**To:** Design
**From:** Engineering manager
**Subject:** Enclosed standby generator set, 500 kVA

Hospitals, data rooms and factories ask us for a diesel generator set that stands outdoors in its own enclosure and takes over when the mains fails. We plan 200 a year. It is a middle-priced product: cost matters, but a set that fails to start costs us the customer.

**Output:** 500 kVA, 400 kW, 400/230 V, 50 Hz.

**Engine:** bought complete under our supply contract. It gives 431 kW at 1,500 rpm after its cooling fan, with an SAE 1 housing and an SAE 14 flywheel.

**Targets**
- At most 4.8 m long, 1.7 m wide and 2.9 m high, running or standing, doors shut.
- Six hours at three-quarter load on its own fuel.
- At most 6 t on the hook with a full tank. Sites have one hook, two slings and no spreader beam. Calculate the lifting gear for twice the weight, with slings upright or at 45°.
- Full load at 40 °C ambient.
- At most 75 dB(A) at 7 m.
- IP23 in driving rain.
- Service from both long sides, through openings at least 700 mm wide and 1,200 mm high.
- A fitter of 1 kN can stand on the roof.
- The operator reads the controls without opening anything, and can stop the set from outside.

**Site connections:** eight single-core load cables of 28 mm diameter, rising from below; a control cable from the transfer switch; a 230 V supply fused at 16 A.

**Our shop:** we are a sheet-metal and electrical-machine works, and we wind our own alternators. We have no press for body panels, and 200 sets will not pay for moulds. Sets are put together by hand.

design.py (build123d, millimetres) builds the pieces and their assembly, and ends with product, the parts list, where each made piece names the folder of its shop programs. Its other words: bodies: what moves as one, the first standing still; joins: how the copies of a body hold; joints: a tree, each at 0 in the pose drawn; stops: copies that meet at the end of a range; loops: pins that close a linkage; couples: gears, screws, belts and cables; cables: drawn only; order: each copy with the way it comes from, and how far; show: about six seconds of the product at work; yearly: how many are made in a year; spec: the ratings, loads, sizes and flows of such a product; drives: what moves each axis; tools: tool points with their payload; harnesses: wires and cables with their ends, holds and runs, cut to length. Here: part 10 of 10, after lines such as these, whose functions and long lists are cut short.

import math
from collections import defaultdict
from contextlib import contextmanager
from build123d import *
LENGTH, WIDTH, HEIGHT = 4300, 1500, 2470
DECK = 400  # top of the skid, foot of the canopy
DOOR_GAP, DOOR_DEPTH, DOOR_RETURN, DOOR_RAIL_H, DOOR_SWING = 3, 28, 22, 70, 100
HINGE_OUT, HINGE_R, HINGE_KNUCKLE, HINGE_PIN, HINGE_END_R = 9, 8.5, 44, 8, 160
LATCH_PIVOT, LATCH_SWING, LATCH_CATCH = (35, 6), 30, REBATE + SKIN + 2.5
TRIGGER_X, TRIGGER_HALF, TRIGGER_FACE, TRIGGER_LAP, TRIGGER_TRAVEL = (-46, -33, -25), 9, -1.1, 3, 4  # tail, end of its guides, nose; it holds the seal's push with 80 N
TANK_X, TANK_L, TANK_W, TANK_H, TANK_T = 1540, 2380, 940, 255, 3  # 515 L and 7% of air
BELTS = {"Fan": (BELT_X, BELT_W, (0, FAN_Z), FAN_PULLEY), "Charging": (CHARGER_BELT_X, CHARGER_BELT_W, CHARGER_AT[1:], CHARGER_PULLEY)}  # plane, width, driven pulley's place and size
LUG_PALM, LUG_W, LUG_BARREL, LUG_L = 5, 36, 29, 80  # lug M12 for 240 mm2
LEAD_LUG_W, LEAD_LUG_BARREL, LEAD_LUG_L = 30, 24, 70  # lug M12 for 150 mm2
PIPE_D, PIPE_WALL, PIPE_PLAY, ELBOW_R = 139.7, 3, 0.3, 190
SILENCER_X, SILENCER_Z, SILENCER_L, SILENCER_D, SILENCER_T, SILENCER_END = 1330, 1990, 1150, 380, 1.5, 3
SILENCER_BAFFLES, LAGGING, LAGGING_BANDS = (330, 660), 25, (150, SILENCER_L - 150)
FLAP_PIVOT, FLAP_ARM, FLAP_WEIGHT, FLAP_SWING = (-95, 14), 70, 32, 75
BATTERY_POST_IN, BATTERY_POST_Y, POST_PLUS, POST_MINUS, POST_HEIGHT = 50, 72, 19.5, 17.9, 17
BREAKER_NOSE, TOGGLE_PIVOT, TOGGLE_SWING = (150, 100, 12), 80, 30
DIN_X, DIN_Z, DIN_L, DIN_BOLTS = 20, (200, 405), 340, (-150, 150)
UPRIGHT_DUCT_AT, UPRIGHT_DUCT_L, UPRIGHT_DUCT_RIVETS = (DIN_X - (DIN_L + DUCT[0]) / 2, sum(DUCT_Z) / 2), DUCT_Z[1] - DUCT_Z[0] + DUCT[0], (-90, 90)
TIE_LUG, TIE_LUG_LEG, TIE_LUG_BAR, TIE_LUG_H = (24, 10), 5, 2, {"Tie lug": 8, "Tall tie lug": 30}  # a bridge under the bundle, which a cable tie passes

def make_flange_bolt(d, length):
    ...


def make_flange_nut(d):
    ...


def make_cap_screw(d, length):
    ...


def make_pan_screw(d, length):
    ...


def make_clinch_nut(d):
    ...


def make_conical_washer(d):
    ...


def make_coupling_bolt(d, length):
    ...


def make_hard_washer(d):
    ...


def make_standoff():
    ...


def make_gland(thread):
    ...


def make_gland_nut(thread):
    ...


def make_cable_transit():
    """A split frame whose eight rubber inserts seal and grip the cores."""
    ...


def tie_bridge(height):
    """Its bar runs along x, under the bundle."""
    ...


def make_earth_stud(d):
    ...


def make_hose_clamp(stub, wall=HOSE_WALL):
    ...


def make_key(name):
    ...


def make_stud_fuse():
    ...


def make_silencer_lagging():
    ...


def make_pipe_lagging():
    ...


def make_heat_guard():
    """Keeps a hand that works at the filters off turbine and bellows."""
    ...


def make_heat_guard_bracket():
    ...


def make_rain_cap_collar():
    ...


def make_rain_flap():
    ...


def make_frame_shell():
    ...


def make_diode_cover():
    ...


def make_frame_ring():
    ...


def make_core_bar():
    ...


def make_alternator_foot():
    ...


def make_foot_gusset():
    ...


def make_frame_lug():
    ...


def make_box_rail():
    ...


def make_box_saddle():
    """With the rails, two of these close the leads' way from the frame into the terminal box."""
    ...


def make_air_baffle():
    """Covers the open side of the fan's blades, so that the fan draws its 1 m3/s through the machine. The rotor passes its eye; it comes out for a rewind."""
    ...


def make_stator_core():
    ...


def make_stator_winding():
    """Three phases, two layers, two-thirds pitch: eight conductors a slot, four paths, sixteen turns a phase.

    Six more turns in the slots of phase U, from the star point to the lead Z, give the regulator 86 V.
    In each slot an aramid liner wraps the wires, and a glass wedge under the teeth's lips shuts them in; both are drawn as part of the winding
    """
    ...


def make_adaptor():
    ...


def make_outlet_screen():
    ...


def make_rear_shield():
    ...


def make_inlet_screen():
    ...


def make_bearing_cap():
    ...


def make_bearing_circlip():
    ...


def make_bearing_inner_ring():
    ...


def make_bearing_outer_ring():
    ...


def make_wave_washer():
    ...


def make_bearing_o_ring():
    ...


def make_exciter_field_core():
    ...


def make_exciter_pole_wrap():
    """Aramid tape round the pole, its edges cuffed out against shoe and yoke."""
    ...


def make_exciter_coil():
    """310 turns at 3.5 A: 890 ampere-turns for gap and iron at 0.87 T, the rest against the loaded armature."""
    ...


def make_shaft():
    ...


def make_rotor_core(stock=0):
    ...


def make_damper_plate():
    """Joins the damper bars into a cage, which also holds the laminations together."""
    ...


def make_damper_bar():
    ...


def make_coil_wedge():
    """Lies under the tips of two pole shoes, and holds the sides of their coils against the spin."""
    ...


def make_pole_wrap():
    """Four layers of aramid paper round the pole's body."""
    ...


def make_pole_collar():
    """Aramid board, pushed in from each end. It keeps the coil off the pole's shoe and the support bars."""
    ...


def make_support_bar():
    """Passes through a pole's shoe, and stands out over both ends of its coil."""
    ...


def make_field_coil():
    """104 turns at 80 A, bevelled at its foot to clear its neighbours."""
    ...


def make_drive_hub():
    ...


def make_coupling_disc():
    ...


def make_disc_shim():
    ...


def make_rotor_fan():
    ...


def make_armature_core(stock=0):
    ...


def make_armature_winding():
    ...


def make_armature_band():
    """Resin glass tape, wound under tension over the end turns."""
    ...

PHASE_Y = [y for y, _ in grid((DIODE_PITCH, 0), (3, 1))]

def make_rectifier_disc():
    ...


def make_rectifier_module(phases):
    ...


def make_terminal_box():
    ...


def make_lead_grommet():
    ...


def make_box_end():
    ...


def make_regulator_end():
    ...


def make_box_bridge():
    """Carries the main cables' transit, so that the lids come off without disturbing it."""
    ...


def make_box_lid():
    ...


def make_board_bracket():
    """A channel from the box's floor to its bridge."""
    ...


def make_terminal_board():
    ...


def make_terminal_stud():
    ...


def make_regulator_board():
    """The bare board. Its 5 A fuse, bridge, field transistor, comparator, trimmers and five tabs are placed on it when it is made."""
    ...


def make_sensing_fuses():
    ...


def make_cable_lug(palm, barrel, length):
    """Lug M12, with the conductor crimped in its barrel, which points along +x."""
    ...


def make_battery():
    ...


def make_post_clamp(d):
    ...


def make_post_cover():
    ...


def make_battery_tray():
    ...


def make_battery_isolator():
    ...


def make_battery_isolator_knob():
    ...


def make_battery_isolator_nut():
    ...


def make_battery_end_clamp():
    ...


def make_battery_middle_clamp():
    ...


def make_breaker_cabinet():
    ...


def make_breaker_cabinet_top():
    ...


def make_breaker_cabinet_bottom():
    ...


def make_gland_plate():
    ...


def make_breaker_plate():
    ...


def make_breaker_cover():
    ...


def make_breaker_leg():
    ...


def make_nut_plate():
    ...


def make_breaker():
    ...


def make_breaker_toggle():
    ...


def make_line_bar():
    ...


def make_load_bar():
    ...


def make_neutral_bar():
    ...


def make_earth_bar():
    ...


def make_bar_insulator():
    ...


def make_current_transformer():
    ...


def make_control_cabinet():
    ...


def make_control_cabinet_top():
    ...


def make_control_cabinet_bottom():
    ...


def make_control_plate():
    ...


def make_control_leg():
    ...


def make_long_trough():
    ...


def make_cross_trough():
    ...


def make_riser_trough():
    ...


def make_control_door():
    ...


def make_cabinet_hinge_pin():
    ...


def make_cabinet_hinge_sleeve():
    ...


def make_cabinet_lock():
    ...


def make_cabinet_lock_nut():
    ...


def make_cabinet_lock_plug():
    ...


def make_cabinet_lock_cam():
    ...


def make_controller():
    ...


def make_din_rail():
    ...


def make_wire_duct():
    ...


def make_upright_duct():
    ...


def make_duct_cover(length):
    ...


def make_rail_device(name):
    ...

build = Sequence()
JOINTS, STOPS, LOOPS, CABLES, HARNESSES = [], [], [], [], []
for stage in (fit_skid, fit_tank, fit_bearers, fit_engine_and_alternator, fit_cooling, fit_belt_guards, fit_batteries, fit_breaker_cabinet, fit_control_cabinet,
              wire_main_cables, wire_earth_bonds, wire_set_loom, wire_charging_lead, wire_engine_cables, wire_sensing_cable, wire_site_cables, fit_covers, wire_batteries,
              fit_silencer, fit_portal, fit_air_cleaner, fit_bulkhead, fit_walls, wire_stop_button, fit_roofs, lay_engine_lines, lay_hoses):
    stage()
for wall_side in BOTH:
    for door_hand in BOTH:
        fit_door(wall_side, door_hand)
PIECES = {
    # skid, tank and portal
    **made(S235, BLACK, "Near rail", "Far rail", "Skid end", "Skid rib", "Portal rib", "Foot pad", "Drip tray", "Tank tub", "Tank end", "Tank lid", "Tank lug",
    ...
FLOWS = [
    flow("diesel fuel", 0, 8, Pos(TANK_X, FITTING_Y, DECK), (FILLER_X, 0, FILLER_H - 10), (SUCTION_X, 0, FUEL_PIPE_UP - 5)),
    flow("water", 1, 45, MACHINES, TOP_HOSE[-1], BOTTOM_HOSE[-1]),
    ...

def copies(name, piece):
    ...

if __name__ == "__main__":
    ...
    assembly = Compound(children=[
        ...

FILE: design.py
        *copies("Lagging band", make_hose_clamp(SILENCER_D, LAGGING)),  # Lagging band
        *copies("Silencer lagging", make_silencer_lagging()),  # Silencer lagging
        *copies("Pipe lagging", make_pipe_lagging()),  # Pipe lagging
        *copies("Pipe lagging band", make_hose_clamp(PIPE_D, LAGGING)),  # Pipe lagging band
        *copies("Heat guard", make_heat_guard()),  # Heat guard
        *copies("Heat guard bracket", make_heat_guard_bracket()),  # Heat guard bracket
        *copies("Rain cap collar", make_rain_cap_collar()),  # Rain cap collar
        *copies("Rain flap", make_rain_flap()),  # Rain flap
        *copies("Frame shell", make_frame_shell()),  # Frame shell
        *copies("Frame ring", make_frame_ring()),  # Frame ring
        *copies("Core bar", make_core_bar()),  # Core bar
        *copies("Alternator foot", make_alternator_foot()),  # Alternator foot
        *copies("Foot gusset", make_foot_gusset()),  # Foot gusset
        *copies("Frame lug", make_frame_lug()),  # Frame lug
        *copies("Box rail", make_box_rail()),  # Box rail
        *copies("Box saddle", make_box_saddle()),  # Box saddle
        *copies("Air baffle", make_air_baffle()),  # Air baffle
        *copies("Bearing cap", make_bearing_cap()),  # Bearing cap
        *copies("Outlet screen", make_outlet_screen()),  # Outlet screen
        *copies("Inlet screen", make_inlet_screen()),  # Inlet screen
        *copies("Diode cover", make_diode_cover()),  # Diode cover
        *copies("Terminal box", make_terminal_box()),  # Terminal box
        *copies("Box end", make_box_end()),  # Box end
        *copies("Regulator end", make_regulator_end()),  # Regulator end
        *copies("Box lid", make_box_lid()),  # Box lid
        *copies("Box bridge", make_box_bridge()),  # Box bridge
        *copies("Board bracket", make_board_bracket()),  # Board bracket
        *copies("Adaptor", make_adaptor()),  # Adaptor
        *copies("Rear shield", make_rear_shield()),  # Rear shield
        *copies("Stator core", make_stator_core()),  # Stator core
        *copies("Armature core", make_armature_core()),  # Armature core
        *copies("Rotor core", make_rotor_core()),  # Rotor core
        *copies("Damper bar", make_damper_bar()),  # Damper bar
        *copies("Damper plate", make_damper_plate()),  # Damper plate
        *copies("Coil wedge", make_coil_wedge()),  # Coil wedge
        *copies("Exciter field core", make_exciter_field_core()),  # Exciter field core
        *copies("Stator winding", make_stator_winding()),  # Stator winding
        *copies("Field coil", make_field_coil()),  # Field coil
        *copies("Pole wrap", make_pole_wrap()),  # Pole wrap
        *copies("Pole collar", make_pole_collar()),  # Pole collar
        *copies("Support bar", make_support_bar()),  # Support bar
        *copies("Exciter coil", make_exciter_coil()),  # Exciter coil
        *copies("Exciter pole wrap", make_exciter_pole_wrap()),  # Exciter pole wrap
        *copies("Armature winding", make_armature_winding()),  # Armature winding
        *copies("Armature band", make_armature_band()),  # Armature band
        *copies("Shaft", make_shaft()),  # Shaft
        *copies("Drive hub", make_drive_hub()),  # Drive hub
        *copies("Coupling disc", make_coupling_disc()),  # Coupling disc
        *copies("Disc shim", make_disc_shim()),  # Disc shim
        *copies("Coupling bolt M12x30", make_coupling_bolt(12, 30)),  # Coupling bolt M12x30
        *copies("Coupling bolt M16x45", make_coupling_bolt(16, 45)),  # Coupling bolt M16x45
        *copies("Hard washer M12", make_hard_washer(12)),  # Hard washer M12
        *copies("Hard washer M16", make_hard_washer(16)),  # Hard washer M16
        *copies("Rotor fan", make_rotor_fan()),  # Rotor fan
        *copies("Rectifier disc", make_rectifier_disc()),  # Rectifier disc
        *copies("Terminal board", make_terminal_board()),  # Terminal board
        *copies("Regulator board", make_regulator_board()),  # Regulator board
        *copies("Hub key", make_key("Hub key")),  # Hub key
        *copies("Fan key", make_key("Fan key")),  # Fan key
        *copies("Core key", make_key("Core key")),  # Core key
        *copies("Exciter key", make_key("Exciter key")),  # Exciter key
        *copies("Bearing inner ring", make_bearing_inner_ring()),  # Bearing inner ring
        *copies("Bearing outer ring", make_bearing_outer_ring()),  # Bearing outer ring
        *copies("Bearing O-ring", make_bearing_o_ring()),  # Bearing O-ring
        *copies("Wave washer", make_wave_washer()),  # Wave washer
        *copies("Bearing circlip", make_bearing_circlip()),  # Bearing circlip
        *copies("Diode module", make_rectifier_module(PHASE_Y)),  # Diode module
        *copies("Varistor module", make_rectifier_module([])),  # Varistor module
        *copies("Lead grommet", make_lead_grommet()),  # Lead grommet
        *copies("Terminal stud", make_terminal_stud()),  # Terminal stud
        *copies("Sensing fuses", make_sensing_fuses()),  # Sensing fuses
        *copies("Standoff", make_standoff()),  # Standoff
        *copies("Battery tray", make_battery_tray()),  # Battery tray
        *copies("Battery end clamp", make_battery_end_clamp()),  # Battery end clamp
        *copies("Battery middle clamp", make_battery_middle_clamp()),  # Battery middle clamp
        *copies("Breaker cabinet", make_breaker_cabinet()),  # Breaker cabinet
        *copies("Breaker cabinet top", make_breaker_cabinet_top()),  # Breaker cabinet top
        *copies("Breaker cabinet bottom", make_breaker_cabinet_bottom()),  # Breaker cabinet bottom
        *copies("Breaker cover", make_breaker_cover()),  # Breaker cover
        *copies("Breaker leg", make_breaker_leg()),  # Breaker leg
        *copies("Nut plate", make_nut_plate()),  # Nut plate
        *copies("Control cabinet", make_control_cabinet()),  # Control cabinet
        *copies("Control cabinet top", make_control_cabinet_top()),  # Control cabinet top
        *copies("Control cabinet bottom", make_control_cabinet_bottom()),  # Control cabinet bottom
        *copies("Control door", make_control_door()),  # Control door
        *copies("Control leg", make_control_leg()),  # Control leg
        *copies("Long trough", make_long_trough()),  # Long trough
        *copies("Cross trough", make_cross_trough()),  # Cross trough
        *copies("Riser trough", make_riser_trough()),  # Riser trough
        *copies("Breaker plate", make_breaker_plate()),  # Breaker plate
        *copies("Control plate", make_control_plate()),  # Control plate
        *copies("Gland plate", make_gland_plate()),  # Gland plate
        *copies("Line bar", make_line_bar()),  # Line bar
        *copies("Load bar", make_load_bar()),  # Load bar
        *copies("Neutral bar", make_neutral_bar()),  # Neutral bar
        *copies("Earth bar", make_earth_bar()),  # Earth bar
        *copies("Battery", make_battery()),  # Battery
        *copies("Battery isolator", make_battery_isolator()),  # Battery isolator
        *copies("Battery isolator knob", make_battery_isolator_knob()),  # Battery isolator knob
        *copies("Battery isolator nut", make_battery_isolator_nut()),  # Battery isolator nut
        *copies("Stud fuse", make_stud_fuse()),  # Stud fuse
        *copies("Plus clamp", make_post_clamp(POST_PLUS)),  # Plus clamp
        *copies("Plus cover", make_post_cover()),  # Plus cover
        *copies("Minus clamp", make_post_clamp(POST_MINUS)),  # Minus clamp
        *copies("Minus cover", make_post_cover()),  # Minus cover
        *copies("Breaker", make_breaker()),  # Breaker
        *copies("Breaker toggle", make_breaker_toggle()),  # Breaker toggle
        *copies("Bar insulator", make_bar_insulator()),  # Bar insulator
        *copies("Current transformer", make_current_transformer()),  # Current transformer
        *copies("Cable lug", make_cable_lug(LUG_W, LUG_BARREL, LUG_L)),  # Cable lug
        *copies("Lead lug", make_cable_lug(LEAD_LUG_W, LEAD_LUG_BARREL, LEAD_LUG_L)),  # Lead lug
        *copies("Tie lug", tie_bridge(TIE_LUG_H["Tie lug"])),  # Tie lug
        *copies("Tall tie lug", tie_bridge(TIE_LUG_H["Tall tie lug"])),  # Tall tie lug
        *copies("Earth stud M6", make_earth_stud(6)),  # Earth stud M6
        *copies("Earth stud M8", make_earth_stud(8)),  # Earth stud M8
        *copies("Earth stud M12", make_earth_stud(12)),  # Earth stud M12
        *copies("Cable transit", make_cable_transit()),  # Cable transit
        *copies("Controller", make_controller()),  # Controller
        *copies("Cabinet hinge pin", make_cabinet_hinge_pin()),  # Cabinet hinge pin
        *copies("Cabinet hinge sleeve", make_cabinet_hinge_sleeve()),  # Cabinet hinge sleeve
        *copies("Cabinet lock", make_cabinet_lock()),  # Cabinet lock
        *copies("Cabinet lock nut", make_cabinet_lock_nut()),  # Cabinet lock nut
        *copies("Cabinet lock plug", make_cabinet_lock_plug()),  # Cabinet lock plug
        *copies("Cabinet lock cam", make_cabinet_lock_cam()),  # Cabinet lock cam
        *copies("DIN rail", make_din_rail()),  # DIN rail
        *copies("Wire duct", make_wire_duct()),  # Wire duct
        *copies("Upright duct", make_upright_duct()),  # Upright duct
        *copies("Duct cover", make_duct_cover(DIN_L)),  # Duct cover
        *copies("Upright duct cover", make_duct_cover(UPRIGHT_DUCT_L)),  # Upright duct cover
        *copies("Battery charger", make_rail_device("Battery charger")),  # Battery charger
        *copies("Mains isolator", make_rail_device("Mains isolator")),  # Mains isolator
        *copies("Miniature breaker", make_rail_device("Miniature breaker")),  # Miniature breaker
        *copies("Control breaker", make_rail_device("Control breaker")),  # Control breaker
        *copies("Relay", make_rail_device("Relay")),  # Relay
        *copies("Rail terminal", make_rail_device("Rail terminal")),  # Rail terminal
        *copies("Shorting terminal", make_rail_device("Shorting terminal")),  # Shorting terminal
        *copies("End stop", make_rail_device("End stop")),  # End stop
        *copies("Flange bolt M6x12", make_flange_bolt(6, 12)),  # Flange bolt M6x12
        *copies("Flange bolt M6x25", make_flange_bolt(6, 25)),  # Flange bolt M6x25
        *copies("Flange bolt M8x16", make_flange_bolt(8, 16)),  # Flange bolt M8x16
        *copies("Flange bolt M8x20", make_flange_bolt(8, 20)),  # Flange bolt M8x20
        *copies("Flange bolt M8x25", make_flange_bolt(8, 25)),  # Flange bolt M8x25
        *copies("Flange bolt M10x16", make_flange_bolt(10, 16)),  # Flange bolt M10x16
        *copies("Flange bolt M10x20", make_flange_bolt(10, 20)),  # Flange bolt M10x20
        *copies("Flange bolt M10x25", make_flange_bolt(10, 25)),  # Flange bolt M10x25
        *copies("Flange bolt M10x30", make_flange_bolt(10, 30)),  # Flange bolt M10x30
        *copies("Flange bolt M10x35", make_flange_bolt(10, 35)),  # Flange bolt M10x35
        *copies("Flange bolt M12x30", make_flange_bolt(12, 30)),  # Flange bolt M12x30
        *copies("Flange bolt M12x45", make_flange_bolt(12, 45)),  # Flange bolt M12x45
        *copies("Flange bolt M16x40", make_flange_bolt(16, 40)),  # Flange bolt M16x40
        *copies("Flange bolt M16x60", make_flange_bolt(16, 60)),  # Flange bolt M16x60
        *copies("Flange nut M4", make_flange_nut(4)),  # Flange nut M4
        *copies("Flange nut M5", make_flange_nut(5)),  # Flange nut M5
        *copies("Flange nut M6", make_flange_nut(6)),  # Flange nut M6
        *copies("Flange nut M8", make_flange_nut(8)),  # Flange nut M8
        *copies("Flange nut M10", make_flange_nut(10)),  # Flange nut M10
        *copies("Flange nut M12", make_flange_nut(12)),  # Flange nut M12
        *copies("Flange nut M16", make_flange_nut(16)),  # Flange nut M16
        *copies("Cap screw M5x16", make_cap_screw(5, 16)),  # Cap screw M5x16
        *copies("Cap screw M6x16", make_cap_screw(6, 16)),  # Cap screw M6x16
        *copies("Cap screw M6x50", make_cap_screw(6, 50)),  # Cap screw M6x50
        *copies("Cap screw M6x70", make_cap_screw(6, 70)),  # Cap screw M6x70
        *copies("Pan screw M4x8", make_pan_screw(4, 8)),  # Pan screw M4x8
        *copies("Pan screw M4x12", make_pan_screw(4, 12)),  # Pan screw M4x12
        *copies("Pan screw M4x16", make_pan_screw(4, 16)),  # Pan screw M4x16
        *copies("Pan screw M5x10", make_pan_screw(5, 10)),  # Pan screw M5x10
        *copies("Gland M16", make_gland(16)),  # Gland M16
        *copies("Gland M20", make_gland(20)),  # Gland M20
        *copies("Gland M25", make_gland(25)),  # Gland M25
        *copies("Gland M32", make_gland(32)),  # Gland M32
        *copies("Gland M40", make_gland(40)),  # Gland M40
        *copies("Gland nut M16", make_gland_nut(16)),  # Gland nut M16
        *copies("Gland nut M20", make_gland_nut(20)),  # Gland nut M20
        *copies("Gland nut M25", make_gland_nut(25)),  # Gland nut M25
        *copies("Gland nut M32", make_gland_nut(32)),  # Gland nut M32
        *copies("Gland nut M40", make_gland_nut(40)),  # Gland nut M40
        *copies("Conical washer M10", make_conical_washer(10)),  # Conical washer M10
        *copies("Conical washer M12", make_conical_washer(12)),  # Conical washer M12
        *copies("Clinch nut M4", make_clinch_nut(4)),  # Clinch nut M4
        *copies("Clinch nut M6", make_clinch_nut(6)),  # Clinch nut M6
    ])

product = {
    "name": "Enclosed diesel generator set 500 kVA",
    "yearly": 200,
    "pieces": PIECES,
    "bodies": dict(build.bodies),
    "joins": build.joins,  # glue at a winding or wedge is its impregnating resin; press on the shaft is a shrink fit
    "joints": JOINTS,
    "stops": STOPS,
    "loops": LOOPS,
    "couples": [{"follows": "fan", "drive": "crank", "between": ["Fan hub-1", "Crankshaft-1"], "belt": "Fan belt-1"},
                {"follows": "charging pulley", "drive": "crank", "between": ["Charging pulley-1", "Crankshaft-1"], "belt": "Charging belt-1"},
                *({"follows": f"{kind.lower()} idler", "drive": "crank", "between": [f"{kind} idler-1", "Crankshaft-1"], "belt": f"{kind} belt-1", "crossed": True} for kind in BELTS)],
    # 431 kW at the flywheel at 1,500 rpm, after the fan: 400 kW at the bars and 24 kW of losses
    "drives": [{"joint": "crank", "by": ["Engine-1", "Crankshaft-1"], "rated": 2740, "peak": 2800, "speed": 9000, "brake": False}],
    "tools": [{"on": "Tank tub-1", "at": [TANK_X + TANK_L / 2, 0, DECK - TANK_H + TANK_T], "payload_kg": 433}],
    # 400 V, 722 A from the stator: two class H leads of 150 mm2 to each stud, two flexible cables of 240 mm2 from each to the line bars, the 800 A breaker, the load bars.
    #   The site's eight cores rise to both faces of the load bars.
    # Field: the regulator senses 230 V on leads of its own from the studs U and N, takes 86 V from the stator's auxiliary winding (lead Z, 5 A fuse on its board)
    #   and feeds the exciter (48 V, 3.5 A), whose armature feeds the field coils through the diodes (80 A).
    # 24 V from two batteries in series: 70 mm2 to the starter (7 kW) and back through the battery isolator; 25 mm2 from the charging alternator (80 A)
    #   to the 100 A fuse on the starter's stud; 6 mm2 from the 30 A fuse on that stud to the control cabinet.
    # 24 V to and from the site's transfer switch: its contact starts the set, and the controller signals that it is ready for load, or an alarm.
    # 230 V from the site, fused there with 16 A: through the mains isolator and miniature breakers to the battery charger and the coolant heater.
    # Earth: the earth bar and the alternator's foot (120 mm2) and both cabinets to studs on the skid, the site's earth to the control cabinet, the neutral link, a strap on each door.
    # Fan, belts, rotor, turbine and live bars have bolted guards of their own, so the canopy's doors have key locks and no interlock.
    "harnesses": HARNESSES,
    # Hoses: fuel suction and return, heater flow and return, the expansion tank's two vent lines and its fill line, sump pump, coolant drain, crankcase breather.
    # The clips on these hoses and the ties that hold them are left out
    "cables": CABLES,
    "order": build.steps,
    "show": [
        {"move": {"near left trigger": TRIGGER_TRAVEL, "near right trigger": TRIGGER_TRAVEL}, "seconds": 0.2},
        {"move": {"near left latch": LATCH_SWING, "near right latch": LATCH_SWING}, "seconds": 0.4},
        {"move": {"near left door": DOOR_SWING, "near right door": DOOR_SWING}, "seconds": 1.5},
        {"move": {"crank": 360, "rain flap": FLAP_SWING}, "seconds": 1},
        {"move": {"crank": 2160, "breaker": TOGGLE_SWING}, "seconds": 3, "steady": True},
        {"move": {"emergency stop": 5, "breaker": 0, "rain flap": 0}, "seconds": 0.6},
    ],
    "spec": {
        "size": [LENGTH, WIDTH + 2 * (HINGE_OUT + HINGE_R), HEIGHT],
        "grams": 4_100_000,
        "volts": 400, "amps": 722, "watts": 400_000, "hz": 50, "ka": 6, "bil_kv": 8, "watts_lost": 24_000, "cooling": "IC01", "ip": "IP23",
        # The set is craned off its pad once it is stopped and the load cables are unbolted.
        "swap": {"pull": [0, 0, 1], "grip": "Lifting eye-1", "release": "bolts", "live": False, "tools": True},
        "hot": {"Coolant heater-1": 80, "Turbine-1": 500, "Exhaust bellows-1": 480, "Silencer outlet-1": 450},
        "flows": FLOWS,
        "mates": [["Engine-1", "SAE housing 1"], ["Adaptor-1", "SAE adaptor 1"], ["Crankshaft-1", "SAE flywheel 14"], ["Coupling disc-3", "SAE disc 14"],
                  ["Load bar-1", "bar end 40"], ["Current transformer-1", "CT window 40"], ["Cable lug-9", "lug M12"], ["Terminal stud-1", "stud M12"],
                  ["DIN rail-1", "DIN rail"], ["Miniature breaker-1", "DIN foot"], ["Stop shroud-1", "22 mm hole"], ["Gland plate-1", "gland hole M40"],
                  ["Battery-1", "battery post +"], ["Battery-1", "battery post -"]],
    },
}
